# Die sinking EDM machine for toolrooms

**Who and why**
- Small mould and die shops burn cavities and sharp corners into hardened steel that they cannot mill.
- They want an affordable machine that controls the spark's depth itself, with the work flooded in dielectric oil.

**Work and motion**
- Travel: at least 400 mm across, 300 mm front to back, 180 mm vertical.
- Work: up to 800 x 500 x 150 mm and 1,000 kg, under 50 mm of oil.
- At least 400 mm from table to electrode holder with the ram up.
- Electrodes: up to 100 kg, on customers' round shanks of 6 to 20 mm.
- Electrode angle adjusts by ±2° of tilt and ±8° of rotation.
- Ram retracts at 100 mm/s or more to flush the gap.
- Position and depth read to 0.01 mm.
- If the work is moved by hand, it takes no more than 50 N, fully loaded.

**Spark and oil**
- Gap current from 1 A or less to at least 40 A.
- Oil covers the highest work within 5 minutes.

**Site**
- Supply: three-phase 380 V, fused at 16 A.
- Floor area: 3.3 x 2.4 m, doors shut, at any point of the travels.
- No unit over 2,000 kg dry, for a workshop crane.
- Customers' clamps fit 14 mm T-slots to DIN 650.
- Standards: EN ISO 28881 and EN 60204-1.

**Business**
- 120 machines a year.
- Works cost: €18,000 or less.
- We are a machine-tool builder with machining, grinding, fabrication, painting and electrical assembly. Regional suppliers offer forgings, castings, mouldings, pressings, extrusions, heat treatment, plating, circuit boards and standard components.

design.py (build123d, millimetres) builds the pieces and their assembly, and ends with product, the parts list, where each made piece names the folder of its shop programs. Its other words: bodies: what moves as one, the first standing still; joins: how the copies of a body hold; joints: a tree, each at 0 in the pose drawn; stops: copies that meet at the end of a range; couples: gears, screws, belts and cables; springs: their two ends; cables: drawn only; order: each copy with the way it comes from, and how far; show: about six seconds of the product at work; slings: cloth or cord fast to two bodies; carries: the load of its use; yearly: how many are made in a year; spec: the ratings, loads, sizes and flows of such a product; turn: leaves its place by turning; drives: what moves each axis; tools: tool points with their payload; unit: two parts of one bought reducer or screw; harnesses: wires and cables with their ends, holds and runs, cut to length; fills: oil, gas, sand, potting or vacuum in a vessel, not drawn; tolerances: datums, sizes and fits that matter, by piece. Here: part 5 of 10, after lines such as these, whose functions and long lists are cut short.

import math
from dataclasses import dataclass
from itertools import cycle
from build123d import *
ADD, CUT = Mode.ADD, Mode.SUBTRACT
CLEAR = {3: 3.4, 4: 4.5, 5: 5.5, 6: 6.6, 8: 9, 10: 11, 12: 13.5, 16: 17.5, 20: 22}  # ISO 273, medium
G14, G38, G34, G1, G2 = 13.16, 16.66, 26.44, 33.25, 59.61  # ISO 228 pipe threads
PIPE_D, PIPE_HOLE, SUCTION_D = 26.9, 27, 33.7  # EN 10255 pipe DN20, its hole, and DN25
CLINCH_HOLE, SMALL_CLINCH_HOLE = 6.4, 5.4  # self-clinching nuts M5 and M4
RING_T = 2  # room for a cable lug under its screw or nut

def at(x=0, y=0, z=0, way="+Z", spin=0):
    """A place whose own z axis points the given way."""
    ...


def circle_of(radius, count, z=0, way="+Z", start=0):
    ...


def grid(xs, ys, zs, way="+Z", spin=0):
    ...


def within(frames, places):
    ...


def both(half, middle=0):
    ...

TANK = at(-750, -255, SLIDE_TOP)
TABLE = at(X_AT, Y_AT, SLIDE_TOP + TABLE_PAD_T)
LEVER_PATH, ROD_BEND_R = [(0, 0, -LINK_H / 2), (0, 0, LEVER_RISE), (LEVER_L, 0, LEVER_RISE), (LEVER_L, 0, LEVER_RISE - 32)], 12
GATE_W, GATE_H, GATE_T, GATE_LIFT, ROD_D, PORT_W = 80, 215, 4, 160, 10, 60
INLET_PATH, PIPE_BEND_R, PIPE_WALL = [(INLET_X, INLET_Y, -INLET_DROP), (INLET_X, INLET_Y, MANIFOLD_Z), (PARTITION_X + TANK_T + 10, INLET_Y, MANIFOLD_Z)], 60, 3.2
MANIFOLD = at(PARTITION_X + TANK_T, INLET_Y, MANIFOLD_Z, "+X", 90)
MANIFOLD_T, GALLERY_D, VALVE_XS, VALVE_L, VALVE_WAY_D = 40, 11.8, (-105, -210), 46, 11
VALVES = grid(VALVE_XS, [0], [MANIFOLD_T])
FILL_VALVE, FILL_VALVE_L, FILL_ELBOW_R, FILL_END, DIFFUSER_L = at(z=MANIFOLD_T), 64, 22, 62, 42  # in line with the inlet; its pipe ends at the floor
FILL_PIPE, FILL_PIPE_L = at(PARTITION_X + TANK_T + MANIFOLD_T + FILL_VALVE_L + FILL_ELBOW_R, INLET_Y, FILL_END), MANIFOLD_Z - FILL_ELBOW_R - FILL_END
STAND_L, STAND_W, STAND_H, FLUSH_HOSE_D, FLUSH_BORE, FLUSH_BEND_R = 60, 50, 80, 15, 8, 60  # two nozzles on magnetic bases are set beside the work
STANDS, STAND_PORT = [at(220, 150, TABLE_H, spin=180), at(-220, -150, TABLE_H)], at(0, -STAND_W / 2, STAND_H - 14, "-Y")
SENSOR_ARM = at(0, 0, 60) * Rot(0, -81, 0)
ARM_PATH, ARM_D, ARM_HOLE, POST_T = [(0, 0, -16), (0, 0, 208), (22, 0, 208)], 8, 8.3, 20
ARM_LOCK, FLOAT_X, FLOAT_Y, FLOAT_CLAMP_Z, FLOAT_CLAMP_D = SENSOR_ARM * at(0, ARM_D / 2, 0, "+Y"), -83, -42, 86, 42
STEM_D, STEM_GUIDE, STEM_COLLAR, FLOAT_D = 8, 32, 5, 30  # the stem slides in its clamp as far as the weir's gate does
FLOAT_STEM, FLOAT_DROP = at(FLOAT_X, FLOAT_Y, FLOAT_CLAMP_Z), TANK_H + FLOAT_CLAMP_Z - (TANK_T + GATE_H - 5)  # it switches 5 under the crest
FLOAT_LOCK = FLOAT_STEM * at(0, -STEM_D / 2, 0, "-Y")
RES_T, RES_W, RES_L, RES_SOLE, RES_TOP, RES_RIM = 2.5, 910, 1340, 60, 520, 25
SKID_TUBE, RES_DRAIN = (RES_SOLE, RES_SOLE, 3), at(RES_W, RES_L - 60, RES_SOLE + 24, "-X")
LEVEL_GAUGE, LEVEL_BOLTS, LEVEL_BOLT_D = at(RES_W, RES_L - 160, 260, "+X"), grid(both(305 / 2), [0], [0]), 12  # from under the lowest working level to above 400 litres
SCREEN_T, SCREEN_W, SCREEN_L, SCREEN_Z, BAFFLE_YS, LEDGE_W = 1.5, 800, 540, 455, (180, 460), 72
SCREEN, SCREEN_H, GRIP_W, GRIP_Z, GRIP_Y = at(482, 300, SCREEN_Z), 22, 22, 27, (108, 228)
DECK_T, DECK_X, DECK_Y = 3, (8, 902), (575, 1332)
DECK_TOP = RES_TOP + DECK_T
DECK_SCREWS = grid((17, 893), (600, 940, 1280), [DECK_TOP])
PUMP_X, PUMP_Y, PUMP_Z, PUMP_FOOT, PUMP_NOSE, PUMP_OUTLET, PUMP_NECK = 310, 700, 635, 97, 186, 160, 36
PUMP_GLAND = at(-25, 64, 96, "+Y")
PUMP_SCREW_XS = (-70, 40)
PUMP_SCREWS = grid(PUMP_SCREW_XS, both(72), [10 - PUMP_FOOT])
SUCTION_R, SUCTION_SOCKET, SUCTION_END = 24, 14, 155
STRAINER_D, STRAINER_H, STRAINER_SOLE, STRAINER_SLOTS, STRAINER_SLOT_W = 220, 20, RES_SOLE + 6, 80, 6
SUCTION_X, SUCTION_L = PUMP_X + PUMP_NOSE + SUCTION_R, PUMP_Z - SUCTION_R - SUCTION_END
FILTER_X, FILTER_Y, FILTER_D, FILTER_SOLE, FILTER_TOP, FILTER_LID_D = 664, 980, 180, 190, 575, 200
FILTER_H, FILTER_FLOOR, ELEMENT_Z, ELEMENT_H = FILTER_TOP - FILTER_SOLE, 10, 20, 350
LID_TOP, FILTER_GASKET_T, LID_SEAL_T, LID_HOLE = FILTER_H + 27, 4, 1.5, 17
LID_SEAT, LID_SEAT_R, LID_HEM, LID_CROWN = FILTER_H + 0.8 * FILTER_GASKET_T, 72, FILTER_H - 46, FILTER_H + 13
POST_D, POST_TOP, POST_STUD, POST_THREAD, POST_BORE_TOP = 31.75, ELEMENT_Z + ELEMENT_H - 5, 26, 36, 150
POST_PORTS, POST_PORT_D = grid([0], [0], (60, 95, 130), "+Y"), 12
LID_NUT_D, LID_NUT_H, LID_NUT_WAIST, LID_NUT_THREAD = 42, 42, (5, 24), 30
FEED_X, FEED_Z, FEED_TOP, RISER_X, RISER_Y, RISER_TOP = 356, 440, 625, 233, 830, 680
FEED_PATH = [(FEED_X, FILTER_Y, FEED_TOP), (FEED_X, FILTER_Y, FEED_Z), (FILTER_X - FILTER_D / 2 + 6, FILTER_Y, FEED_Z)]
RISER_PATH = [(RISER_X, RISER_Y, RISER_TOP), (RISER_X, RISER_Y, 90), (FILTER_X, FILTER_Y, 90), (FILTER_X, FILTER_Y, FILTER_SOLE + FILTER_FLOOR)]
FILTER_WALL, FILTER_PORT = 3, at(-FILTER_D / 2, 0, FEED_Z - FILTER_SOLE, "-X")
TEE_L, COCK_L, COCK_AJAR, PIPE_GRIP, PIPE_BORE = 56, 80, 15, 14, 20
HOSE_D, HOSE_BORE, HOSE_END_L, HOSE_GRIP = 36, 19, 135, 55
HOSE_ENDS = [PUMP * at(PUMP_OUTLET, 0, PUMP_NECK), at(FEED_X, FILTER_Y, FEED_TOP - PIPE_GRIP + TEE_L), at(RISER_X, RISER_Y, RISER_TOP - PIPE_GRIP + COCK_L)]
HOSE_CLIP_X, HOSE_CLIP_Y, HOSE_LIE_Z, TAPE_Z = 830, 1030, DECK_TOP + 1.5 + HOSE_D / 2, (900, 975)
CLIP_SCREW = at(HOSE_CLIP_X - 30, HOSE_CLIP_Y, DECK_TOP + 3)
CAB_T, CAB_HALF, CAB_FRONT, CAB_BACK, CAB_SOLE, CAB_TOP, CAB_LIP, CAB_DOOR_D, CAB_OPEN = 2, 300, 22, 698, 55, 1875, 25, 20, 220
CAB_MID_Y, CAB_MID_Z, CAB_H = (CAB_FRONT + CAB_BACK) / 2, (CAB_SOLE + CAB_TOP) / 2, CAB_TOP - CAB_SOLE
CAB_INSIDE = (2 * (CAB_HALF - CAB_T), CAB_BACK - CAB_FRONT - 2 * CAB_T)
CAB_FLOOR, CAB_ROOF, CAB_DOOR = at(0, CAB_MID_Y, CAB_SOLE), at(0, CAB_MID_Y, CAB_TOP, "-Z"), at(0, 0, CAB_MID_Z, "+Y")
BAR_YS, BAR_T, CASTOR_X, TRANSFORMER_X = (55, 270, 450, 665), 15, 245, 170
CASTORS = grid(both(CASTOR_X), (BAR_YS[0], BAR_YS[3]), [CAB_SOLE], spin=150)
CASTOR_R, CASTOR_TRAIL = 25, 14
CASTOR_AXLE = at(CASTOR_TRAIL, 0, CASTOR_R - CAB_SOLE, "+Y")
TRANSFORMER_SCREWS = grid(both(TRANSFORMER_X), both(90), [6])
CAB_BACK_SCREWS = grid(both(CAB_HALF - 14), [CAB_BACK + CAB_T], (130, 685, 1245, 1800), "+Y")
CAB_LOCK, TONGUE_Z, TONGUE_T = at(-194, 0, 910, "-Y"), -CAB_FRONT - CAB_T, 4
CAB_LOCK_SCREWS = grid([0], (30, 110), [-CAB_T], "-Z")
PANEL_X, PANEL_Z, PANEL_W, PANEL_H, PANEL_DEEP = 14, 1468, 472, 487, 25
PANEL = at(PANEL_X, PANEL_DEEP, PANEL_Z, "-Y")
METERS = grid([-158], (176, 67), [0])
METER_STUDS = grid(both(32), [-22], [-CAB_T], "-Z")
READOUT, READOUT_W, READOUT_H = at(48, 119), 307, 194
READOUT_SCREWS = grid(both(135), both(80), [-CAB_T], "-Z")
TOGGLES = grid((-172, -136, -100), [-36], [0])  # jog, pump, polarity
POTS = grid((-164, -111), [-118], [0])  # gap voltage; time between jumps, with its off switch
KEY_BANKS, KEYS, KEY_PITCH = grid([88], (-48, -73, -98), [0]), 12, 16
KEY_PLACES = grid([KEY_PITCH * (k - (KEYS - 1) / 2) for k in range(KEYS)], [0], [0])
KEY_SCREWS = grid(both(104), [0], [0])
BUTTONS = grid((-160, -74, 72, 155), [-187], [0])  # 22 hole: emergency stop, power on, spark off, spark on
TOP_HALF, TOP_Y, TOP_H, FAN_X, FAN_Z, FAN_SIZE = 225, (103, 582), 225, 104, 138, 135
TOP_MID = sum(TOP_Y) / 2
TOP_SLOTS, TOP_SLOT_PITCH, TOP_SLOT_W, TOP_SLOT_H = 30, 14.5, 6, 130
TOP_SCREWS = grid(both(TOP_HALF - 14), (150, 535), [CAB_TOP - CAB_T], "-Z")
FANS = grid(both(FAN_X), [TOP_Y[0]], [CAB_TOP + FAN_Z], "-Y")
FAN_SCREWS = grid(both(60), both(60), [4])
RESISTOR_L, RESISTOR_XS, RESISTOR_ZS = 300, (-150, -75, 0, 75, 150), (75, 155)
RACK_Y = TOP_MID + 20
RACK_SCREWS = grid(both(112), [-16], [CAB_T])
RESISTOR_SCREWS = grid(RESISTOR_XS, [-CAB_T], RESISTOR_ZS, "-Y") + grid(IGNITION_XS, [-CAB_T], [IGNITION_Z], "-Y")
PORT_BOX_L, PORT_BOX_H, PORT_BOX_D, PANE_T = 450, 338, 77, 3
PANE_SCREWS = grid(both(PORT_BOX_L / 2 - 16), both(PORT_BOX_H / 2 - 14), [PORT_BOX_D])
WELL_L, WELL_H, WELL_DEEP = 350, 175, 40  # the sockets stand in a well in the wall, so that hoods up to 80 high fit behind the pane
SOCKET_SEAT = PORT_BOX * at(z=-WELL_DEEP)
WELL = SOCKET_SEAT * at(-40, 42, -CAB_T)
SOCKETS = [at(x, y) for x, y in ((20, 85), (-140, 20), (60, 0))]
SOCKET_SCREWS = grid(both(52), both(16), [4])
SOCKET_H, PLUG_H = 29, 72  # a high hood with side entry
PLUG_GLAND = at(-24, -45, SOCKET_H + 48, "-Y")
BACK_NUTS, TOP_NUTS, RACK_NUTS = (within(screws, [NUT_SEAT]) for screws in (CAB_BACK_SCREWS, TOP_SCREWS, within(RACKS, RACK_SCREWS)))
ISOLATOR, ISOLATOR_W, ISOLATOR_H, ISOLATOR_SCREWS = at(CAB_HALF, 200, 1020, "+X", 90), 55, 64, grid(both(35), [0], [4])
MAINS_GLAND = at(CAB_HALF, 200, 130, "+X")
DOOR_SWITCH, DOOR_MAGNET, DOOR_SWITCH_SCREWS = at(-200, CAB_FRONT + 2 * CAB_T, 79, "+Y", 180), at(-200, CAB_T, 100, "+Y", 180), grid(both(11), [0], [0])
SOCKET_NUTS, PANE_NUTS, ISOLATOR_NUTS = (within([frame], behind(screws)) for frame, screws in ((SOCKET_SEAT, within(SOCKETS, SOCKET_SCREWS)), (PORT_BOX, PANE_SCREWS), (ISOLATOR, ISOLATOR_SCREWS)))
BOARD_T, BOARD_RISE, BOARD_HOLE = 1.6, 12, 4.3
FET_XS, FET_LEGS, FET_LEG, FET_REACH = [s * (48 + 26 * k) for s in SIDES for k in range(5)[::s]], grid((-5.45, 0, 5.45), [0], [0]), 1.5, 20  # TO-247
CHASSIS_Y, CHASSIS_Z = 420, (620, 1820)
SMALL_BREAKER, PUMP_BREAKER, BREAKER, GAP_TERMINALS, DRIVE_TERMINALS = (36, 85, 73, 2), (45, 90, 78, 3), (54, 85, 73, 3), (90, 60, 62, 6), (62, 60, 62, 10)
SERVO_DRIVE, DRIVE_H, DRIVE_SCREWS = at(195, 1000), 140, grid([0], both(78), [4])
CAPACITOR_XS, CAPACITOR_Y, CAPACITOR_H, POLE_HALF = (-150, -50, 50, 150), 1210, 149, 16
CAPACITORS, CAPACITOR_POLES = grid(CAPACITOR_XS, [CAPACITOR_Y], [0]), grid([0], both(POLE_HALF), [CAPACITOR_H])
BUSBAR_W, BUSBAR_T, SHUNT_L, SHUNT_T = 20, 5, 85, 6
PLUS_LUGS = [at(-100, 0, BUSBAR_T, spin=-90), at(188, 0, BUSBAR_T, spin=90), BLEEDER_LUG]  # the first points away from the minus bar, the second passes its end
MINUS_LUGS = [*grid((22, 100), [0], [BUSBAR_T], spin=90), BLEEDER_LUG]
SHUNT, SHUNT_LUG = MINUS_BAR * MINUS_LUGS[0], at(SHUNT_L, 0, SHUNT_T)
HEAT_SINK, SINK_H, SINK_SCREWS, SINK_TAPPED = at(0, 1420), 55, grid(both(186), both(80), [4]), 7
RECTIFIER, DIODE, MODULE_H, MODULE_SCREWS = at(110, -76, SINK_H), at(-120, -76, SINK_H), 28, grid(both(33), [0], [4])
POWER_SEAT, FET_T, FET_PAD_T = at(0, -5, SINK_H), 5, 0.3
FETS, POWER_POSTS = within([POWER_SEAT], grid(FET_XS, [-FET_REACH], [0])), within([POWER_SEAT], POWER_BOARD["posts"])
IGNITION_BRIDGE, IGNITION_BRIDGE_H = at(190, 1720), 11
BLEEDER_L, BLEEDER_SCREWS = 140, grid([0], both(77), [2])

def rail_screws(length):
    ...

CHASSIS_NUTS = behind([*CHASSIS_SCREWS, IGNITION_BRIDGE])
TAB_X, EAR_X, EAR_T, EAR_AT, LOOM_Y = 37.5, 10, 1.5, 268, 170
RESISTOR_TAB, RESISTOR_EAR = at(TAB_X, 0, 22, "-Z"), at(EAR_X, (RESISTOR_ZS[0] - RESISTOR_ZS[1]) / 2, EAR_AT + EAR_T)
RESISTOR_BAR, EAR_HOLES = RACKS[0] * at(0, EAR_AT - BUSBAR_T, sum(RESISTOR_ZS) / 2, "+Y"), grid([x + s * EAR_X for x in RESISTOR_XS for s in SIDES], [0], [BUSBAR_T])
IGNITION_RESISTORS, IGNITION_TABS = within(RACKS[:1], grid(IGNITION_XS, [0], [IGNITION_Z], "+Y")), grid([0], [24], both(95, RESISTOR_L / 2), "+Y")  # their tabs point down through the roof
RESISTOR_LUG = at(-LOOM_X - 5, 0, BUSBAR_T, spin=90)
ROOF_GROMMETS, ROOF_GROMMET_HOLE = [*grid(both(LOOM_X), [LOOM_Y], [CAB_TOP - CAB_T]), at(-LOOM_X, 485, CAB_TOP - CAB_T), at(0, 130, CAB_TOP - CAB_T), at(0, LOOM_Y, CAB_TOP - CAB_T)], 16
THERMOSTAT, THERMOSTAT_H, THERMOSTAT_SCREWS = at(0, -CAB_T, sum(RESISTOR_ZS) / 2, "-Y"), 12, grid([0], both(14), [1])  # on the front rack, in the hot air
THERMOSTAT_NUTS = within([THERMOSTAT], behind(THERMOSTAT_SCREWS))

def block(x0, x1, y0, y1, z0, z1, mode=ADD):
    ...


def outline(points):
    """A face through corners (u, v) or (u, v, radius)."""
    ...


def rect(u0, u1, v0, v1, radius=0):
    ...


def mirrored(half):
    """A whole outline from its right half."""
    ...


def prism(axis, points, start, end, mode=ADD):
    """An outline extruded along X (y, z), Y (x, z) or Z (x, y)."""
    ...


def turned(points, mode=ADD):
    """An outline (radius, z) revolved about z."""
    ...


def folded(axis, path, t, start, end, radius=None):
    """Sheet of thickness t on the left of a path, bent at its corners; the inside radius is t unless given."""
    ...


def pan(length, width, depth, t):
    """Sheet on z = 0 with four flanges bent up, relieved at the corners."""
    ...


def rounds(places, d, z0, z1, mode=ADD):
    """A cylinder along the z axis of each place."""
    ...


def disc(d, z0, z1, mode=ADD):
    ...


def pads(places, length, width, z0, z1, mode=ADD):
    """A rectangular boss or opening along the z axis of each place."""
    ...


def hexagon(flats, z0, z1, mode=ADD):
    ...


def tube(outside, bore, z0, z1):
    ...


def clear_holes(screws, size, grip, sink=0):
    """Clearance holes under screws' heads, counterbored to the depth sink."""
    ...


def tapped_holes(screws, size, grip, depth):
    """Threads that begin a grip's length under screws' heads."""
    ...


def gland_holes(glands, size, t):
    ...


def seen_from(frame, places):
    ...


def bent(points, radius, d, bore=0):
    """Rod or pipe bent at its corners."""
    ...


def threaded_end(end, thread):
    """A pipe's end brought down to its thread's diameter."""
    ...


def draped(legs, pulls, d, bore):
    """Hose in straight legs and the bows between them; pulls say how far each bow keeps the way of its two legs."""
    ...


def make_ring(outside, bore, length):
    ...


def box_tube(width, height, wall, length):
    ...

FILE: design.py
def make_fill_pipe():
    with BuildPart() as pipe:
        tube(PIPE_D, PIPE_D - 2 * PIPE_WALL, 0, FILL_PIPE_L)
        for end in (at(), at(z=FILL_PIPE_L, way="-Z")):
            threaded_end(end, G34)
    return pipe.part


def make_diffuser():
    with BuildPart() as diffuser:  # eight slots slow the oil to 1 m/s
        turned([(0, -DIFFUSER_L), (20, -DIFFUSER_L), (20, PIPE_GRIP), (G34 / 2, PIPE_GRIP), (G34 / 2, 0), (17, -4), (17, 3 - DIFFUSER_L), (0, 3 - DIFFUSER_L)])
        pads([at(spin=45 * k) for k in range(4)], 50, 6, 5 - DIFFUSER_L, -8, CUT)
    return diffuser.part


def make_nozzle_stand():
    with BuildPart() as stand:  # magnetic base with its switch, and a segmented hose that ends in the nozzle
        prism("Z", rect(*both(STAND_L / 2), *both(STAND_W / 2), 3), 0, STAND_H)
        rounds([at(-STAND_L / 2, 0, 28, "-X")], 26, 0, 8)
        draped([((0, 0, STAND_H), (0, 0, STAND_H + 20)), ((140, 95, 150), (165, 112, 125))], [(110, 80)], FLUSH_HOSE_D, 6)
        disc(6, STAND_PORT.position.Z, STAND_H, CUT)
        rounds([STAND_PORT], FLUSH_BORE, -STAND_W / 2 - 5, 0, CUT)
        rounds([STAND_PORT], G38, -PIPE_GRIP, 0, CUT)
    return stand.part


def flush_hose_ends(k):
    """The mouths of a flushing valve and of its stand, in the tank."""
    return [MANIFOLD * VALVES[k] * at(z=VALVE_L), *seen_from(TANK, [TABLE * STANDS[k] * STAND_PORT])]


def flush_hose(k, slack):
    valve, stand = flush_hose_ends(k)
    with BuildPart() as hose:
        bent([valve.position, (valve * at(z=100)).position, *slack, (stand * at(z=90)).position, stand.position], FLUSH_BEND_R, FLUSH_HOSE_D, FLUSH_BORE)
        rounds([valve, stand], G38, -12, 0)
        rounds([valve, stand], FLUSH_BORE, -12, 0, CUT)
    return hose.part


def make_rear_flush_hose():
    return flush_hose(0, [(560, 620, 160), (900, 660, 130)])


def make_front_flush_hose():
    return flush_hose(1, [(450, 380, 60), (480, 120, 60)])


def sensor_post_plate():
    with BuildPart(mode=Mode.PRIVATE) as plate:
        prism("Y", [(-14, 0), (14, 0), (14, 72, 4), (-14, 72, 4)], -8, POST_T - 8)
    return plate.part


def make_sensor_post():
    with BuildPart() as post:
        add(sensor_post_plate())
        rounds([SENSOR_ARM], ARM_HOLE, -20, 20, CUT)
        rounds([ARM_LOCK], 5, -2, 10, CUT)
    return post.part


def make_sensor_arm():
    with BuildPart() as arm:
        bent(ARM_PATH, ROD_BEND_R, ARM_D)
    return arm.part


def make_float_clamp():
    with BuildPart() as clamp:
        rounds([at(FLOAT_X, 0, FLOAT_CLAMP_Z, "-Y")], FLOAT_CLAMP_D, -10, 56)
        rounds([FLOAT_STEM], STEM_D + 0.1, *both(FLOAT_CLAMP_D), CUT)
        rounds(within([FLOAT_STEM], [at(), at(way="-Z")]), STEM_D + 7, STEM_GUIDE / 2, FLOAT_CLAMP_D, CUT)
        rounds([FLOAT_LOCK], 5, -2, 12, CUT)
        rounds([SENSOR_ARM], ARM_D, 0, 200, CUT)
    return clamp.part


def make_float_switch():
    with BuildPart() as switch:
        disc(STEM_D, -FLOAT_DROP - 25, STEM_GUIDE / 2)
        rounds([at(), at(z=-GATE_LIFT, way="-Z")], STEM_D + 5, STEM_GUIDE / 2, STEM_GUIDE / 2 + STEM_COLLAR)
        disc(FLOAT_D, *both(FLOAT_D / 2, -FLOAT_DROP))  # float
    return switch.part


# ======== Oil unit


def make_reservoir_shell():
    with BuildPart() as shell:
        folded("Y", [(RES_RIM, RES_TOP), (0, RES_TOP), (0, RES_SOLE), (RES_W, RES_SOLE), (RES_W, RES_TOP), (RES_W - RES_RIM, RES_TOP)], RES_T, RES_T, RES_L - RES_T)
        tapped_holes(DECK_SCREWS, 6, DECK_T, RES_T)
        rounds([RES_DRAIN], G38, 0, RES_T, CUT)
        gland_holes(within([LEVEL_GAUGE], LEVEL_BOLTS), LEVEL_BOLT_D, RES_T)
    return shell.part


def make_level_gauge():
    reach = LEVEL_BOLTS[1].position.X
    with BuildPart() as gauge:  # oil rises in it through the two hollow bolts
        prism("Z", rect(*both(reach + 16), *both(16), 15), 0, 18)
        rounds(LEVEL_BOLTS, LEVEL_BOLT_D, -12, 0)
        rounds(LEVEL_BOLTS, 19, 18, 23)
        rounds(LEVEL_BOLTS, 5, -12, 9, CUT)
        rounds([at(z=9, way="+X")], 10, *both(reach + 4), CUT)
        pads(grid(range(-120, 121, 20), [0], [0]), 0.8, 12, 17.7, 18, CUT)
    return gauge.part


def make_reservoir_end():
    half, rim = RES_W / 2, RES_W / 2 - RES_RIM - 0.5
    with BuildPart() as end:
        prism("Y", mirrored([(half, RES_SOLE, 5), (half, RES_TOP, 5), (rim + RES_T, RES_TOP), (rim + RES_T, RES_TOP - 7)]), 0, RES_T)
        folded("X", [(RES_RIM, RES_TOP), (0, RES_TOP), (0, RES_TOP - 7)], RES_T, *both(rim))
    return end.part


def make_baffle():
    half = RES_W / 2 - RES_T
    with BuildPart() as baffle:
        prism("Y", mirrored([(half, RES_SOLE + RES_T, 4), (half, SCREEN_Z)]), *both(RES_T / 2))
        prism("Y", rect(220, 340, 0, SCREEN_Z - 55, 15), *both(RES_T), CUT)  # open to the floor, on alternate sides: the oil winds through, and all bays drain
    return baffle.part


def make_reservoir_skid():
    return box_tube(*SKID_TUBE, RES_W - 20)


def make_screen_ledge():
    with BuildPart() as ledge:
        folded("Y", [(LEDGE_W, RES_TOP - 35), (LEDGE_W, RES_TOP - 10), (RES_T, RES_TOP - 10)], RES_T, RES_RIM + 5, DECK_Y[0])
    return ledge.part


def make_return_screen():
    with BuildPart() as screen:
        pan(SCREEN_W, SCREEN_L, SCREEN_H, SCREEN_T)
        folded("Y", [(GRIP_W - SCREEN_W / 2, GRIP_Z), (-SCREEN_W / 2, GRIP_Z), (-SCREEN_W / 2, SCREEN_H)], SCREEN_T, *GRIP_Y)  # a lip to lift it by
        pads(grid(range(-372, 373, 12), (-186, -62, 62, 186), [0]), 4, 112, -1, 3, CUT)
    return screen.part


def make_deck():
    with BuildPart() as deck:
        block(*DECK_X, DECK_Y[0] + 8, DECK_Y[1], RES_TOP, DECK_TOP)
        folded("X", [(DECK_Y[0] + 8, DECK_TOP), (DECK_Y[0], DECK_TOP), (DECK_Y[0], DECK_TOP - 50)], DECK_T, LEDGE_W + 3, RES_W - RES_RIM - 3)
        for x, y, d in ((FILTER_X, FILTER_Y, FILTER_D), (FEED_X, FILTER_Y, PIPE_HOLE), (RISER_X, RISER_Y, PIPE_HOLE), (SUCTION_X, PUMP_Y, 60)):
            rounds([at(x, y)], d, RES_TOP, DECK_TOP, CUT)
        clear_holes(DECK_SCREWS, 6, DECK_T)
        tapped_holes([CLIP_SCREW], 6, 3, DECK_T)
    return deck.part


def make_pump_bearer():
    with BuildPart() as bearer:
        block(-90, 80, *both(15), 0, PUMP_Z - PUMP_FOOT - DECK_TOP)
        rounds(grid(PUMP_SCREW_XS, [0], [0]), 8, 0, 20, CUT)
    return bearer.part


def make_pump_case():
    axis, outlet = [at(way="+X")], [at(PUMP_OUTLET)]
    with BuildPart() as pump:
        section = [(0, -187), (84, -187, 14), (84, -125), (72, -125), (72, -8), (80, -8), (80, 4, 4), (54, 8), (54, 60), (66, 60, 3), (66, 78, 3), (60, 78), (60, 112, 10), (PUMP_NECK - 3, 112), (PUMP_NECK - 3, PUMP_NOSE, 4), (0, PUMP_NOSE)]
        revolve(outline([(p[1], p[0], *p[2:]) for p in section]), Axis.X)
        pads([axis[0] * at(spin=15 * k + 7.5) * at(76) for k in range(24)], 13, 4, -125, -8)  # cooling fins
        prism("Z", rect(-92, -2, *both(48), 8), 60, 108)  # terminal box, its lid and the lid's screws
        prism("Z", rect(-94, 0, *both(50), 10), 108, 116)
        rounds(grid((-84, -10), both(40), [116]), 7, 0, 2)
        tie_bolts = within(axis, circle_of(63, 4, start=45))
        rounds(tie_bolts, 15, 45, 105)  # lugs and heads of the casing's bolts
        rounds(tie_bolts, 10, 105, 110)
        rounds([at(-65, -64, 96, "-Y"), PUMP_GLAND], 22, -16, 0)
        rounds([at(-65, -64, 96, "-Y")], 12, -6, 0, CUT)
        block(-85, 70, *both(85), -PUMP_FOOT, 10 - PUMP_FOOT)
        block(-80, 66, *both(30), 10 - PUMP_FOOT, -45)
        rounds(outlet, 42, 0, PUMP_NECK)
        rounds(outlet, G34, PUMP_NECK - PIPE_GRIP, PUMP_NECK, CUT)
        rounds(outlet, PIPE_BORE, 0, PUMP_NECK, CUT)
        rounds(axis, G1, PUMP_NOSE - SUCTION_SOCKET, PUMP_NOSE, CUT)
        rounds(axis, 25, 100, PUMP_NOSE, CUT)
        rounds(axis, 104, 70, 100, CUT)
        rounds(axis, 17.1, -140, 70, CUT)
        rounds(axis, 66, -111, -19, CUT)
        clear_holes(PUMP_SCREWS, 8, 10)
    return pump.part


def make_pump_rotor():
    with BuildPart() as rotor:
        rounds([at(way="+X")], 17, -139.9, 70.1)
        rounds([at(way="+X")], 65, -110, -20)
        rounds([at(way="+X")], 100, 70.1, 88)
    return rotor.part


def make_suction_pipe():
    with BuildPart() as pipe:
        tube(SUCTION_D, SUCTION_D - 2 * PIPE_WALL, 0, SUCTION_L)
        for end in (at(), at(z=SUCTION_L, way="-Z")):
            threaded_end(end, G1)
    return pipe.part


def make_foot_valve():
    rim, sole = STRAINER_D / 2, STRAINER_SOLE - SUCTION_END
    top = sole + STRAINER_H
    with BuildPart() as valve:
        turned([(0, sole), (rim, sole), (rim, top), (24, top), (24, PIPE_GRIP), (0, PIPE_GRIP)])
        turned([(0, sole + 2), (rim - 2, sole + 2), (rim - 2, top - 2), (20, top - 2), (13, 0), (G1 / 2, 0), (G1 / 2, PIPE_GRIP), (0, PIPE_GRIP)], CUT)
        pads([at(spin=360 * k / STRAINER_SLOTS) * at(rim) for k in range(STRAINER_SLOTS)], 8, STRAINER_SLOT_W, sole + 2, top - 2, CUT)
    return valve.part


def make_filter_shell():
    with BuildPart() as shell:
        tube(FILTER_D, FILTER_D - 2 * FILTER_WALL, 0, FILTER_H)
        rounds([FILTER_PORT], PIPE_HOLE, -10, 0, CUT)
    return shell.part


def make_filter_floor():
    return make_ring(FILTER_D - 2 * FILTER_WALL, PIPE_HOLE, FILTER_FLOOR)


def make_filter_post():
    top = LID_TOP + POST_STUD
    with BuildPart() as post:
        turned([(0, FILTER_FLOOR), (POST_D / 2, FILTER_FLOOR), (POST_D / 2, POST_TOP, 2), (8, POST_TOP), (8, top - 1.5), (6.5, top), (0, top)])
        disc(PIPE_BORE, FILTER_FLOOR, POST_BORE_TOP, CUT)
        rounds(POST_PORTS, POST_PORT_D, *both(POST_D), CUT)
    return post.part


def make_filter_seat():
    return make_ring(70, POST_D + 0.25, ELEMENT_Z - FILTER_FLOOR)  # the element seals on it


def make_filter_element():
    with BuildPart() as element:
        turned([(16, 0), (75, 0), (75, ELEMENT_H), (16, ELEMENT_H), (16, ELEMENT_H - 12), (30, ELEMENT_H - 12), (30, 12), (16, 12)])
    return element.part


def make_filter_gasket():
    return make_ring(FILTER_D, FILTER_D - 16, FILTER_GASKET_T)


def lid_section(stock=0):
    """Rim, seat and the two bosses' faces are turned; the stock on them carries the draft."""
    rim, inside, boss, hem = FILTER_LID_D / 2 + stock, FILTER_D / 2 + 0.5 - stock, ELEMENT_Z + ELEMENT_H - stock, LID_HEM - stock
    seat_ramp, crown_ramp = ([(LID_SEAT_R + 2, LID_SEAT), (LID_SEAT_R + 7, LID_SEAT - stock)], [(LID_SEAT_R + 20, LID_CROWN + stock)]) if stock else ([], [])
    return [
        (0, boss), (22, boss), (24, LID_SEAT, 4), *seat_ramp, (inside - stock / 2, LID_SEAT - stock, stock), (inside, hem), (rim + stock / 2, hem),
        (rim, LID_CROWN + stock, 4), *crown_ramp, (LID_SEAT_R + 14, LID_CROWN), (34, LID_CROWN + 3, 4), (30, LID_TOP + stock), (0, LID_TOP + stock),
    ]


def make_filter_lid():
    with BuildPart() as lid:
        turned(lid_section())
        disc(LID_HOLE, LID_HEM, LID_TOP, CUT)
    return lid.part


def make_filter_nut():
    with BuildPart() as nut:
        disc(LID_NUT_D, 0, LID_NUT_WAIST[0])
        hexagon(32, *LID_NUT_WAIST)
        turned([(0, LID_NUT_WAIST[1]), (LID_NUT_D / 2, LID_NUT_WAIST[1]), (LID_NUT_D / 2, LID_NUT_H, 3), (0, LID_NUT_H)])
        disc(16, 0, LID_NUT_THREAD, CUT)
    return nut.part


def make_feed_pipe():
    with BuildPart() as pipe:
        bent(FEED_PATH, PIPE_BEND_R, PIPE_D, PIPE_D - 2 * PIPE_WALL)
        threaded_end(at(*FEED_PATH[0], "-Z"), G34)
    return pipe.part


def make_riser_pipe():
    with BuildPart() as pipe:
        bent(RISER_PATH, PIPE_BEND_R, PIPE_D, PIPE_D - 2 * PIPE_WALL)
        threaded_end(at(*RISER_PATH[0], "-Z"), G34)
    return pipe.part


def make_tee():
    branch = [at(0, 0, TEE_L / 2, "+X")]
    with BuildPart() as tee:
        disc(36, 0, TEE_L)
        rounds(branch, 24, 0, 28)
        disc(PIPE_BORE, 0, TEE_L, CUT)
        rounds([at(), at(z=TEE_L - PIPE_GRIP)], G34, 0, PIPE_GRIP, CUT)
        rounds(branch, G14, 0, 28, CUT)
    return tee.part


def make_pressure_switch():
    with BuildPart() as switch:
        rounds([at(way="+X")], G14, -12, 8)
        prism("Y", rect(8, 90, -12, 56, 5), *both(22))
        prism("Z", rect(6, 92, *both(24), 3), 54, 66)  # lid
        rounds([at(49, -22, 22, "-Y")], 24, 0, 6)  # setting knob
    return switch.part


def make_hose_end():
    socket = HOSE_END_L - HOSE_GRIP
    with BuildPart() as end:
        disc(G34, -PIPE_GRIP, socket)
        hexagon(34, 0, 16)
        hexagon(36, 24, 62)
        turned([(0, socket - 8), (21, socket - 8, 3), (21, HOSE_END_L), (HOSE_D / 2, HOSE_END_L), (HOSE_D / 2, socket), (0, socket)])
        disc(HOSE_BORE - 2, -PIPE_GRIP, socket, CUT)
    return end.part


def hose_leg(end, top):
    x, y, z = end.position
    return (x, y, z + HOSE_END_L - HOSE_GRIP), (x, y, top)


def make_pump_hose():
    with BuildPart() as hose:
        draped([hose_leg(HOSE_ENDS[0], 830), hose_leg(HOSE_ENDS[1], TAPE_Z[1] + 5)[::-1]], [(300, 200)], HOSE_D, HOSE_BORE)
    return hose.part


def make_supply_hose():
    beside = FEED_X - HOSE_D - 0.5
    legs = [hose_leg(HOSE_ENDS[2], 900), ((beside, FILTER_Y, TAPE_Z[1] + 5), (beside, FILTER_Y, TAPE_Z[0] - 5)), ((540, 1200, HOSE_LIE_Z), (690, 1200, HOSE_LIE_Z)), ((HOSE_CLIP_X, HOSE_CLIP_Y + 25, HOSE_LIE_Z), (HOSE_CLIP_X, HOSE_CLIP_Y - 25, HOSE_LIE_Z))]
    with BuildPart() as hose:
        draped(legs, [(240, 245), (330, 300), (80, 80)], HOSE_D, HOSE_BORE)
    return hose.part


def make_hose_tape():
    with BuildPart() as tape:
        with BuildSketch():
            SlotCenterToCenter(HOSE_D + 0.5, HOSE_D + 3)
            SlotCenterToCenter(HOSE_D + 0.5, HOSE_D, mode=CUT)
        extrude(amount=TAPE_Z[1] - TAPE_Z[0])
    return tape.part


def make_p_clip():
    axis = [at(0, 0, HOSE_LIE_Z - DECK_TOP, "+Y")]
    with BuildPart() as clip:
        rounds(axis, HOSE_D + 2.8, -10, 10)
        block(-40, 0, -10, 10, 0, 3)
        rounds(axis, HOSE_D, -10, 10, CUT)
        clear_holes([at(-30, 0, 3)], 6, 3)
    return clip.part


# ======== Generator cabinet


def cabinet_side(s):
    path = [(s * (CAB_HALF - CAB_LIP), CAB_FRONT), (s * CAB_HALF, CAB_FRONT), (s * CAB_HALF, CAB_BACK), (s * (CAB_HALF - CAB_LIP), CAB_BACK)]
    folded("Z", path[::s], CAB_T, CAB_SOLE, CAB_TOP)
    rounds(BACK_NUTS, CLINCH_HOLE, -CAB_T, 0, CUT)


def make_cabinet_left():
    with BuildPart() as side:
        cabinet_side(-1)
        pads([WELL], WELL_L, WELL_H, WELL_DEEP, WELL_DEEP + CAB_T, CUT)
        rounds(PANE_NUTS, CLINCH_HOLE, -CAB_T, 0, CUT)
    return side.part


def make_cabinet_right():
    with BuildPart() as side:
        cabinet_side(1)
        pads([ISOLATOR], ISOLATOR_W + 1, ISOLATOR_H + 1, -CAB_T, 0, CUT)
        rounds(ISOLATOR_NUTS, CLINCH_HOLE, -CAB_T, 0, CUT)
        gland_holes([MAINS_GLAND], 20, CAB_T)
    return side.part


def make_cabinet_floor():
    with BuildPart() as floor:
        pan(*CAB_INSIDE, 30, CAB_T)
        rounds(seen_from(CAB_FLOOR, CASTORS), CLEAR[12], 0, CAB_T, CUT)
        clear_holes(seen_from(CAB_FLOOR, within([DOOR_SWITCH], DOOR_SWITCH_SCREWS)), 4, CAB_T)
    return floor.part


def make_cabinet_roof():
    with BuildPart() as roof:
        pan(*CAB_INSIDE, 30, CAB_T)
        clear_holes(seen_from(CAB_ROOF, TOP_SCREWS), 5, CAB_T)
        rounds(seen_from(CAB_ROOF, RACK_NUTS), CLINCH_HOLE, -CAB_T, 0, CUT)
        pads(seen_from(CAB_ROOF, [at(0, RACK_Y, CAB_TOP)]), 320, 220, -CAB_T, 0, CUT)  # air to the resistors
        rounds(seen_from(CAB_ROOF, ROOF_GROMMETS), ROOF_GROMMET_HOLE, 0, CAB_T, CUT)
    return roof.part


def make_floor_bar():
    with BuildPart() as bar:
        block(*both(CAB_HALF - 10), *both(25), 0, BAR_T)
        rounds(grid(both(CASTOR_X), [0], [0]), 12, 0, BAR_T, CUT)
        rounds(grid(both(TRANSFORMER_X), [0], [0]), 10, 0, BAR_T, CUT)
    return bar.part


def make_cabinet_back():
    with BuildPart() as back:
        prism("Y", rect(*both(CAB_HALF), CAB_SOLE, CAB_TOP, 4), CAB_BACK, CAB_BACK + CAB_T)
        pads(grid(range(-208, 209, 16), [CAB_BACK], (220, 360), "+Y"), 6, 120, 0, CAB_T, CUT)
        clear_holes(CAB_BACK_SCREWS, 5, CAB_T)
    return back.part


def make_chassis():
    half = CAB_HALF - CAB_T
    with BuildPart() as chassis:
        folded("Y", [(half, -30), (half, 0), (-half, 0), (-half, -30)], CAB_T, *CHASSIS_Z)
        rounds(CHASSIS_NUTS, CLINCH_HOLE, -CAB_T, 0, CUT)
        clear_holes(CAPACITORS, 12, CAB_T)
    return chassis.part

def make_cabinet_door():
    with BuildPart() as door:
        pan(2 * CAB_HALF, CAB_H, CAB_DOOR_D, CAB_T)
        pads(seen_from(CAB_DOOR, [PANEL]), PANEL_W, PANEL_H, 0, PANEL_DEEP, CUT)
        rounds(seen_from(CAB_DOOR, [CAB_LOCK]), 22.5, -CAB_T, 0, CUT)
        clear_holes(seen_from(CAB_DOOR, within([CAB_LOCK], CAB_LOCK_SCREWS)), 4, CAB_T)
    return door.part


def make_control_panel():
    with BuildPart() as panel:
        pan(PANEL_W + 2 * CAB_T, PANEL_H + 2 * CAB_T, PANEL_DEEP, CAB_T)
        for places, d in ((METERS, 50), (BUTTONS, 22.5), (TOGGLES, 6.4), (POTS, 10.4), ([READOUT], 80), (within(KEY_BANKS, KEY_SCREWS), CLEAR[3]), (within(METERS, METER_STUDS), CLEAR[3]), (within([READOUT], READOUT_SCREWS), CLEAR[4])):
            rounds(places, d, *both(2 * CAB_T), CUT)
        pads(within(KEY_BANKS, KEY_PLACES), 12.6, 14.6, 0, CAB_T, CUT)
    return panel.part


def make_cabinet_hinge_pin():
    with BuildPart() as half:
        turned([(0, -40), (6, -40, 4), (6, 0), (3, 0), (3, 25), (0, 25)])
        prism("Z", [(-7, 5), (-3, 0), (2, 5), (-7, 14)], -34, -1)
    return half.part


def make_cabinet_hinge_eye():
    with BuildPart() as half:
        turned([(0, 0), (6, 0), (6, 40, 4), (0, 40)])
        prism("Z", [(-7, -4), (-3, 0), (2, -5), (-7, -13)], 1, 34)
        disc(6.1, 0, 26, CUT)
    return half.part


def make_lock_body():
    with BuildPart() as body:
        prism("Z", rect(*both(16), -20, 125, 6), 0, 9)
        prism("Z", rect(*both(10), 20, 118, 4), 9, 13)
        disc(22, -22, 0)
        disc(14.1, -22, 9, CUT)
        tapped_holes(CAB_LOCK_SCREWS, 4, CAB_T, 8)
    return body.part


def make_lock_barrel():
    with BuildPart() as barrel:
        disc(14, TONGUE_Z, 9.05)
        disc(22, 9.05, 16)
        block(-4, 4, -4, 4, TONGUE_Z - TONGUE_T + 0.5, TONGUE_Z)
        disc(5, TONGUE_Z - TONGUE_T, TONGUE_Z + 9, CUT)
        prism("X", [(-4, 16), (4, 16), (4, 22), (12, 26, 3), (12, 46, 6), (-12, 46, 6), (-12, 26, 3), (-4, 22)], -1, 1)  # key
        prism("X", [(-8, 26, 5), (-8, 50, 5), (-34, 50, 5), (-38, 42), (-68, 42, 2), (-68, 34, 2), (-38, 34), (-34, 26, 5)], -3, -1)  # spare key
    return barrel.part


def make_lock_tongue():
    with BuildPart() as tongue:
        prism("Z", rect(-100, 10, *both(10), 6), TONGUE_Z - TONGUE_T, TONGUE_Z)
        block(*both(4.05), *both(4.05), TONGUE_Z - TONGUE_T, TONGUE_Z, CUT)
    return tongue.part


def make_castor_fork():
    with BuildPart() as fork:
        prism("Y", [(-20, 0), (22, 0), (CASTOR_TRAIL + 9, -38, 6), (CASTOR_TRAIL - 9, -38, 6), (-20, -8)], *both(19))
        block(-30, 50, *both(16.1), -40, -4, CUT)
        rounds([CASTOR_AXLE], 8, *both(19))
        prism("Y", [(16, -1), (20, -1), (50, -11), (50, -14), (44, -14), (20, -4), (16, -4)], *both(12))  # brake pedal
        disc(12, 0, 16)
    return fork.part


def make_castor_wheel():
    with BuildPart() as wheel:
        turned([(4.05, -16), (CASTOR_R, -16, 11), (CASTOR_R, 16, 11), (4.05, 16)])
    return wheel.part


def make_meter():
    with BuildPart() as meter:
        prism("Z", rect(*both(39), *both(31), 3), 0, 12)
        prism("Z", rect(*both(36), -8, 28, 2), 9, 12, CUT)
        pads([at(0, -20, spin=a) * at(41) for a in range(50, 131, 8)], 5, 0.8, 8.7, 9, CUT)
        pads([at(0, -20, spin=126) * at(27)], 26, 1, 9, 10)
        rounds([at(0, -20)], 6, 12, 13)
        disc(48, -35, 0)
        tapped_holes(METER_STUDS, 3, CAB_T, 8)
    return meter.part


def make_readout():
    rows = (62, 30, -2)
    with BuildPart() as readout:
        prism("Z", rect(*both(READOUT_W / 2), *both(READOUT_H / 2), 8), 0, 22)
        prism("Z", rect(*both(READOUT_W / 2 - 12), *both(READOUT_H / 2 - 12), 3), 20, 22, CUT)
        pads([*grid([-66], rows, [0]), at(72, rows[0])], 104, 20, 19, 20, CUT)  # X, Y, Z and depth
        rounds(grid([-131], rows, [0]), 14, 20, 21.5)
        pads(grid(range(68, 123, 18), range(-68, -11, 14), [0]), 15, 11, 20, 21.5)  # keypad
        pads([*grid(range(32, 123, 18), [22], [0]), *grid((26, 44, 62), [2], [0]), *grid([28], (-26, -42, -58), [0]), at(45, -42)], 14, 12, 20, 21.5)
        pads([at(-40, -33)], 27, 14, 20, 21.5)
        tapped_holes(READOUT_SCREWS, 4, CAB_T, 8)
    return readout.part


def make_toggle():
    with BuildPart() as toggle:
        block(*both(6.5), *both(6.5), -18, -CAB_T)
        turned([(0, -CAB_T), (3, -CAB_T), (3, 7), (1.5, 7), (2.5, 20, 1.5), (0, 20)])
    return toggle.part


def make_potentiometer():
    with BuildPart() as pot:
        turned([(0, -16), (12, -16), (12, -CAB_T), (5, -CAB_T), (5, 6), (3, 6), (3, 20), (0, 20)])
    return pot.part


def make_control_knob():
    with BuildPart() as knob:
        turned([(9, 1), (14, 1), (14, 5), (11, 7), (10, 26, 2), (0, 26), (0, 20), (2.99, 20), (2.99, 6.5), (9, 6.5)])
        block(-0.5, 0.5, 2, 10, 25.5, 26, CUT)
    return knob.part


def make_key_bank():
    with BuildPart() as bank:
        block(*both(110), *both(10), -28, -CAB_T)
        pads(KEY_PLACES, 12, 14, -CAB_T, 8)
        tapped_holes(KEY_SCREWS, 3, CAB_T, 8)
    return bank.part


def make_push_button(head_d, height):
    with BuildPart() as button:  # 22 device
        turned([(0, -50), (10, -50), (10, -16), (11, -16), (11, 0), (14.5, 0), (14.5, height - 11), (head_d / 2, height - 11), (head_d / 2, height, head_d / 8), (0, height)])
    return button.part


def make_top_hood():
    top = CAB_TOP + TOP_H
    with BuildPart() as hood:
        folded("Y", [(TOP_HALF - 25, CAB_TOP), (TOP_HALF, CAB_TOP), (TOP_HALF, top), (-TOP_HALF, top), (-TOP_HALF, CAB_TOP), (25 - TOP_HALF, CAB_TOP)], CAB_T, *TOP_Y)
        pads(grid([0], [TOP_MID + TOP_SLOT_PITCH * (k - (TOP_SLOTS - 1) / 2) for k in range(TOP_SLOTS)], [CAB_TOP + 132], "+X"), TOP_SLOT_H, TOP_SLOT_W, *both(TOP_HALF), CUT)
        rounds(TOP_NUTS, CLINCH_HOLE, -CAB_T, 0, CUT)
    return hood.part


def hood_end(y):
    prism("Y", rect(*both(TOP_HALF - CAB_T), CAB_TOP + CAB_T, CAB_TOP + TOP_H - CAB_T, CAB_T), y, y + CAB_T)


def make_fan_plate():
    with BuildPart() as plate:
        hood_end(TOP_Y[0])
        rounds(FANS, FAN_SIZE - 5, -CAB_T, 0, CUT)
        clear_holes(within(FANS, FAN_SCREWS), 4, 4 + CAB_T)
    return plate.part


def make_hood_back():
    with BuildPart() as plate:
        hood_end(TOP_Y[1] - CAB_T)
    return plate.part


def make_fan_frame():
    with BuildPart() as frame:
        prism("Z", rect(*both(FAN_SIZE / 2), *both(FAN_SIZE / 2), 6), -40, -CAB_T)
        disc(FAN_SIZE - 5, -40, 0, CUT)
        pads([at(spin=45), at(spin=135)], FAN_SIZE, 6, -40, -37)
        disc(52, -40, -36)
        disc(8, -36, -14)
        tapped_holes(FAN_SCREWS, 4, 4 + CAB_T, 10)
    return frame.part


def make_fan_rotor():
    with BuildPart() as rotor:
        disc(54, -35.9, -6)
        pads([at(z=-20, spin=72 * k) * at(42) * Rot(35, 0, 0) for k in range(5)], 40, 34, -0.8, 0.8)
        disc(8.1, -36, -13.9, CUT)
    return rotor.part


def make_fan_guard():
    with BuildPart() as guard:
        prism("Z", rect(*both(FAN_SIZE / 2 + 1), *both(FAN_SIZE / 2 + 1), 7), 0, 4)
        for radius in range(24, 60, 7):
            turned(rect(radius, radius + 4.5, 0, 4), CUT)
        pads([at(spin=45), at(spin=135)], FAN_SIZE, 4, 0, 4)
        clear_holes(FAN_SCREWS, 4, 4)
    return guard.part


def make_resistor_rack():
    with BuildPart() as rack:
        folded("X", [(-28, 0), (0, 0), (0, RESISTOR_ZS[-1] + 25)], CAB_T, *both(180))
        pads(grid([x + TAB_X for x in RESISTOR_XS[:-1]], [0], [100], "-Y"), 45, 130, 0, CAB_T, CUT)
        clear_holes(RACK_SCREWS, 5, CAB_T)
        clear_holes(RESISTOR_SCREWS, 6, CAB_T)
        rounds(THERMOSTAT_NUTS, SMALL_CLINCH_HOLE, -CAB_T, 0, CUT)
    return rack.part


def make_resistor():
    with BuildPart() as resistor:
        disc(28, 0, RESISTOR_L)
        disc(50, 10, RESISTOR_L - 10)
        pads([RESISTOR_TAB * at(-5)], 20, 0.8, -10, 0)
        pads([RESISTOR_TAB], 6.3, 0.8, 0, 8)
        pads([RESISTOR_EAR * at(0, 8)], 12, 28, -EAR_T, 0)
        clear_holes([RESISTOR_EAR], 4, EAR_T)
        rounds([at(), at(z=RESISTOR_L - 14)], 6, 0, 14, CUT)
    return resistor.part


def make_thermostat():
    with BuildPart() as thermostat:
        prism("Z", rect(*both(8), *both(19), 7), 0, 1)
        disc(15, 1, THERMOSTAT_H)
        clear_holes(THERMOSTAT_SCREWS, 4, 1)
    return thermostat.part


def make_ignition_resistor():
    front, back = (tab.position.Z for tab in IGNITION_TABS)
    with BuildPart() as resistor:  # it loses 105 W in roughing
        disc(28, 0, RESISTOR_L)
        disc(32, front - 5, back + 5)
        pads(IGNITION_TABS, 10, 0.8, -10, 0)
        pads(IGNITION_TABS, 6.3, 0.8, 0, 8)
        rounds([at(), at(z=RESISTOR_L - 14)], 6, 0, 14, CUT)
    return resistor.part


def make_socket_well():
    with BuildPart() as well:
        pan(WELL_L + 2 * CAB_T, WELL_H + 2 * CAB_T, WELL_DEEP, CAB_T)
        pads(seen_from(WELL, within([SOCKET_SEAT], SOCKETS)), 82, 35, -CAB_T, 0, CUT)
        rounds(seen_from(WELL, SOCKET_NUTS), SMALL_CLINCH_HOLE, -CAB_T, 0, CUT)
    return well.part


def make_port_box():
    with BuildPart() as box:
        pan(PORT_BOX_L, PORT_BOX_H, PORT_BOX_D, CAB_T)
        prism("Z", rect(*both(PORT_BOX_L / 2 - 32), *both(PORT_BOX_H / 2 - 22), 12), 0, CAB_T, CUT)
        block(-190, 60, PORT_BOX_H / 2 - CAB_T, PORT_BOX_H / 2, 12, PORT_BOX_D, CUT)  # the cables leave downward
        rounds(PANE_SCREWS, CLEAR[5], -PORT_BOX_D, 0, CUT)
    return box.part


def make_port_pane():
    with BuildPart() as pane:
        prism("Z", rect(*both(PORT_BOX_L / 2 - 24), *both(PORT_BOX_H / 2 - 10), 6), 0, PANE_T)
    return pane.part


def make_standoff(d, length):
    with BuildPart() as standoff:
        hexagon(d + 3, 0, length)
        disc(d, -d - 1, 0)
        disc(d, length - 9, length, CUT)
    return standoff.part


def make_socket():
    with BuildPart() as socket:
        prism("Z", rect(*both(58), *both(22), 4), 0, 4)
        prism("Z", rect(*both(46), *both(21), 5), 4, SOCKET_H)
        block(*both(40), *both(17), -14, 0)
        prism("Z", rect(*both(41), *both(17), 3), 18, SOCKET_H, CUT)
        rounds(grid(range(-28, 29, 14), both(7), [0]), 4, 8, 18, CUT)
        clear_holes(SOCKET_SCREWS, 4, 4)
    return socket.part


def make_plug():
    with BuildPart() as plug:
        prism("Z", rect(*both(46), *both(21), 5), SOCKET_H, SOCKET_H + PLUG_H)
        fillet(plug.edges().group_by(Axis.Z)[-1], 4)
        prism("Z", rect(*both(40.8), *both(16.8), 3), 18, SOCKET_H)
        rounds([PLUG_GLAND], 32, -25, 0)
    return plug.part


def make_transformer():
    with BuildPart() as transformer:
        pads(grid(both(TRANSFORMER_X), [0], [0]), 50, 220, 0, 6)
        block(*both(205), *both(25), 6, 390)
        for x in (-150, 0, 150):
            prism("Z", rect(*both(72, x), *both(48), 22), 85, 310)
        block(*both(150), *both(20), 390, 420)
        clear_holes(TRANSFORMER_SCREWS, 10, 6)
    return transformer.part


def make_isolator_body():
    with BuildPart() as body:
        prism("Z", rect(*both(42), *both(42), 6), 0, 4)
        block(*both(ISOLATOR_W / 2), *both(ISOLATOR_H / 2), -62, 0)
        tube(60, 54, 4, 12)
        disc(8.1, -30, 4, CUT)
        clear_holes(ISOLATOR_SCREWS, 5, 4)
    return body.part


def make_isolator_handle():
    with BuildPart() as handle:
        turned([(0, -29.9), (4, -29.9), (4, 4.05), (26, 4.05), (26, 16, 3), (0, 16)])
        prism("X", [(-26, 13), (26, 13), (22, 36, 5), (-22, 36, 5)], -6, 6)
        rounds([at(0, 0, 26, "+X")], 8, -6, 6, CUT)  # for a padlock
    return handle.part


def make_door_switch():
    with BuildPart() as switch:
        prism("Z", rect(*both(18), -6, 32, 2), 0, 13)
        rounds(DOOR_SWITCH_SCREWS, 4, 0, 9, CUT)
    return switch.part


def make_door_magnet():
    with BuildPart() as magnet:
        prism("Z", rect(*both(18), *both(11), 2), 0, 8)
        clear_holes(within([at(z=BOARD_T)], DOOR_SWITCH_SCREWS), 4, BOARD_T, 8)
    return magnet.part


def make_din_rail(length):
    with BuildPart() as rail:  # DIN rail 35 x 7.5
        prism("X", mirrored([(13.5, 0), (13.5, 6.5), (17.5, 6.5), (17.5, 7.5), (12.5, 7.5), (12.5, 1)]), *both(length / 2))
        clear_holes(rail_screws(length), 5, 1)
    return rail.part


def make_din_device(width, height, depth, poles):
    shoulder, pitch = depth - 20, width / poles
    with BuildPart() as device:
        prism("X", mirrored([(17.6, 7.5), (17.6, 6.5), (16.7, 6.5), (16.7, 5), (18, 2), (height / 2, 2), (height / 2, shoulder), (height / 2 - 14, shoulder), (height / 2 - 14, depth + 2)]), *both(width / 2))
        pads(grid([0], both(17.1), [0]), width, 1, 7.5, 13, CUT)  # slits free the two latches, which snap over the rail
        pads(grid([0], both(19.6), [0]), width, 1.2, 2, 13, CUT)
        rounds(grid([pitch * (k + 0.5) - width / 2 for k in range(poles)], both(height / 2 - 7), [shoulder]), min(pitch - 2, 7), -4, 0, CUT)  # terminal screws
        if (width, height, depth, poles) in (SMALL_BREAKER, PUMP_BREAKER, BREAKER):
            prism("X", [(-4, depth), (6, depth), (12, depth + 10, 1.5), (7, depth + 12, 1.5)], *both(width / 2 - 4))
    return device.part


def make_servo_drive():
    with BuildPart() as drive:
        block(*both(20), *both(84), 0, 4)
        block(*both(20), *both(DRIVE_H / 2), 4, 170)
        clear_holes(DRIVE_SCREWS, 5, 4)
    return drive.part


def make_capacitor():
    with BuildPart() as capacitor:
        turned([(0, -16), (6, -16), (6, 0), (38, 0, 3), (38, CAPACITOR_H - 6, 3), (0, CAPACITOR_H - 6)])
        rounds(CAPACITOR_POLES, 13, -6, 0)
        tapped_holes(CAPACITOR_POLES, 5, 0, 10)
    return capacitor.part


def busbar(x0, x1, lugs, clear=(), ears=()):
    with BuildPart() as bar:
        block(x0, x1, *both(BUSBAR_W / 2), 0, BUSBAR_T)
        for places, d in ((lugs, 5), (grid(clear, [0], [BUSBAR_T]), CLEAR[5]), (ears, 4)):
            if places:
                rounds(places, d, -BUSBAR_T, 0, CUT)
    return bar.part


def make_plus_bar():
    return busbar(*both(200), PLUS_LUGS, CAPACITOR_XS)


def make_minus_bar():
    return busbar(-200, 162, MINUS_LUGS, CAPACITOR_XS)


def make_resistor_bar():
    return busbar(-200, 170, [RESISTOR_LUG], ears=EAR_HOLES)


def make_shunt():
    with BuildPart() as shunt:
        pads(grid((6, SHUNT_L - 6), [0], [0]), 30, 18, 0, SHUNT_T)
        block(0, SHUNT_L, -8, 8, 2, 3.5)
        disc(CLEAR[5], 0, SHUNT_T, CUT)
        tapped_holes([SHUNT_LUG], 5, 0, SHUNT_T)
    return shunt.part


def make_heat_sink():
    with BuildPart() as sink:  # its fins stand upright against the chassis
        prism("Y", mirrored([(170, SINK_H - 10), (170, 0), (195, 0), (195, 4), (174, 4), (174, SINK_H)]), *both(100))
        pads(grid(range(-156, 157, 13), [0], [0]), 3, 200, 6, SINK_H - 10)
        clear_holes(SINK_SCREWS, 5, 4)
        tapped_holes(within([RECTIFIER, DIODE], MODULE_SCREWS), 5, 4, SINK_TAPPED)
        tapped_holes(POWER_POSTS, 4, 0, SINK_TAPPED)
        tapped_holes(FETS, 3, 0, 10)
    return sink.part


def make_diode_module(lugs):
    with BuildPart() as module:  # with its terminal screws
        block(*both(40), *both(20), 0, 4)
        block(*both(27), *both(20), 4, MODULE_H - 2)
        pads(lugs, 12, 12, -2, 0)
        rounds(lugs, 5, 0, RING_T)
        rounds(lugs, 9.5, RING_T, RING_T + 3)
        clear_holes(MODULE_SCREWS, 5, 4)
    return module.part


def make_mosfet():
    with BuildPart() as mosfet:  # TO-247, its legs bent up
        block(*both(7.9), -6.2, 14.7, 0, FET_T)
        disc(3.6, 0, FET_T, CUT)
        for leg in FET_LEGS:
            bent([(leg.position.X, y, z) for y, z in ((14, 2.4), (FET_REACH, 2.4), (FET_REACH, BOARD_RISE + 3))], 2, FET_LEG - 0.1)
    return mosfet.part


def make_mosfet_pad():
    with BuildPart() as pad:
        block(*both(10), -8, 17, 0, FET_PAD_T)
        disc(CLEAR[3], 0, FET_PAD_T, CUT)
    return pad.part


def make_ignition_bridge():
    with BuildPart() as bridge:
        prism("Z", rect(*both(14.3), *both(14.3), 2), 0, IGNITION_BRIDGE_H)
        pads(grid(both(9), both(9), [IGNITION_BRIDGE_H]), 0.8, 6.3, 0, 8)
        disc(CLEAR[5], 0, IGNITION_BRIDGE_H, CUT)
    return bridge.part


def make_bleeder_resistor():
    with BuildPart() as resistor:
        block(*both(20), *both(83), 0, 2)
        prism("Y", mirrored([(20, 2), (20, 20, 3)]), *both(BLEEDER_L / 2))
        clear_holes(BLEEDER_SCREWS, 5, 2)
    return resistor.part


# ======== Boards


def bare_board(board, *holes):
    with BuildPart() as laminate:
        prism("Z", rect(*board["outline"], 3), 0, BOARD_T)
        for places, d in ((board["posts"], BOARD_HOLE), *holes):
            rounds(places, d, 0, BOARD_T, CUT)
    return laminate.part
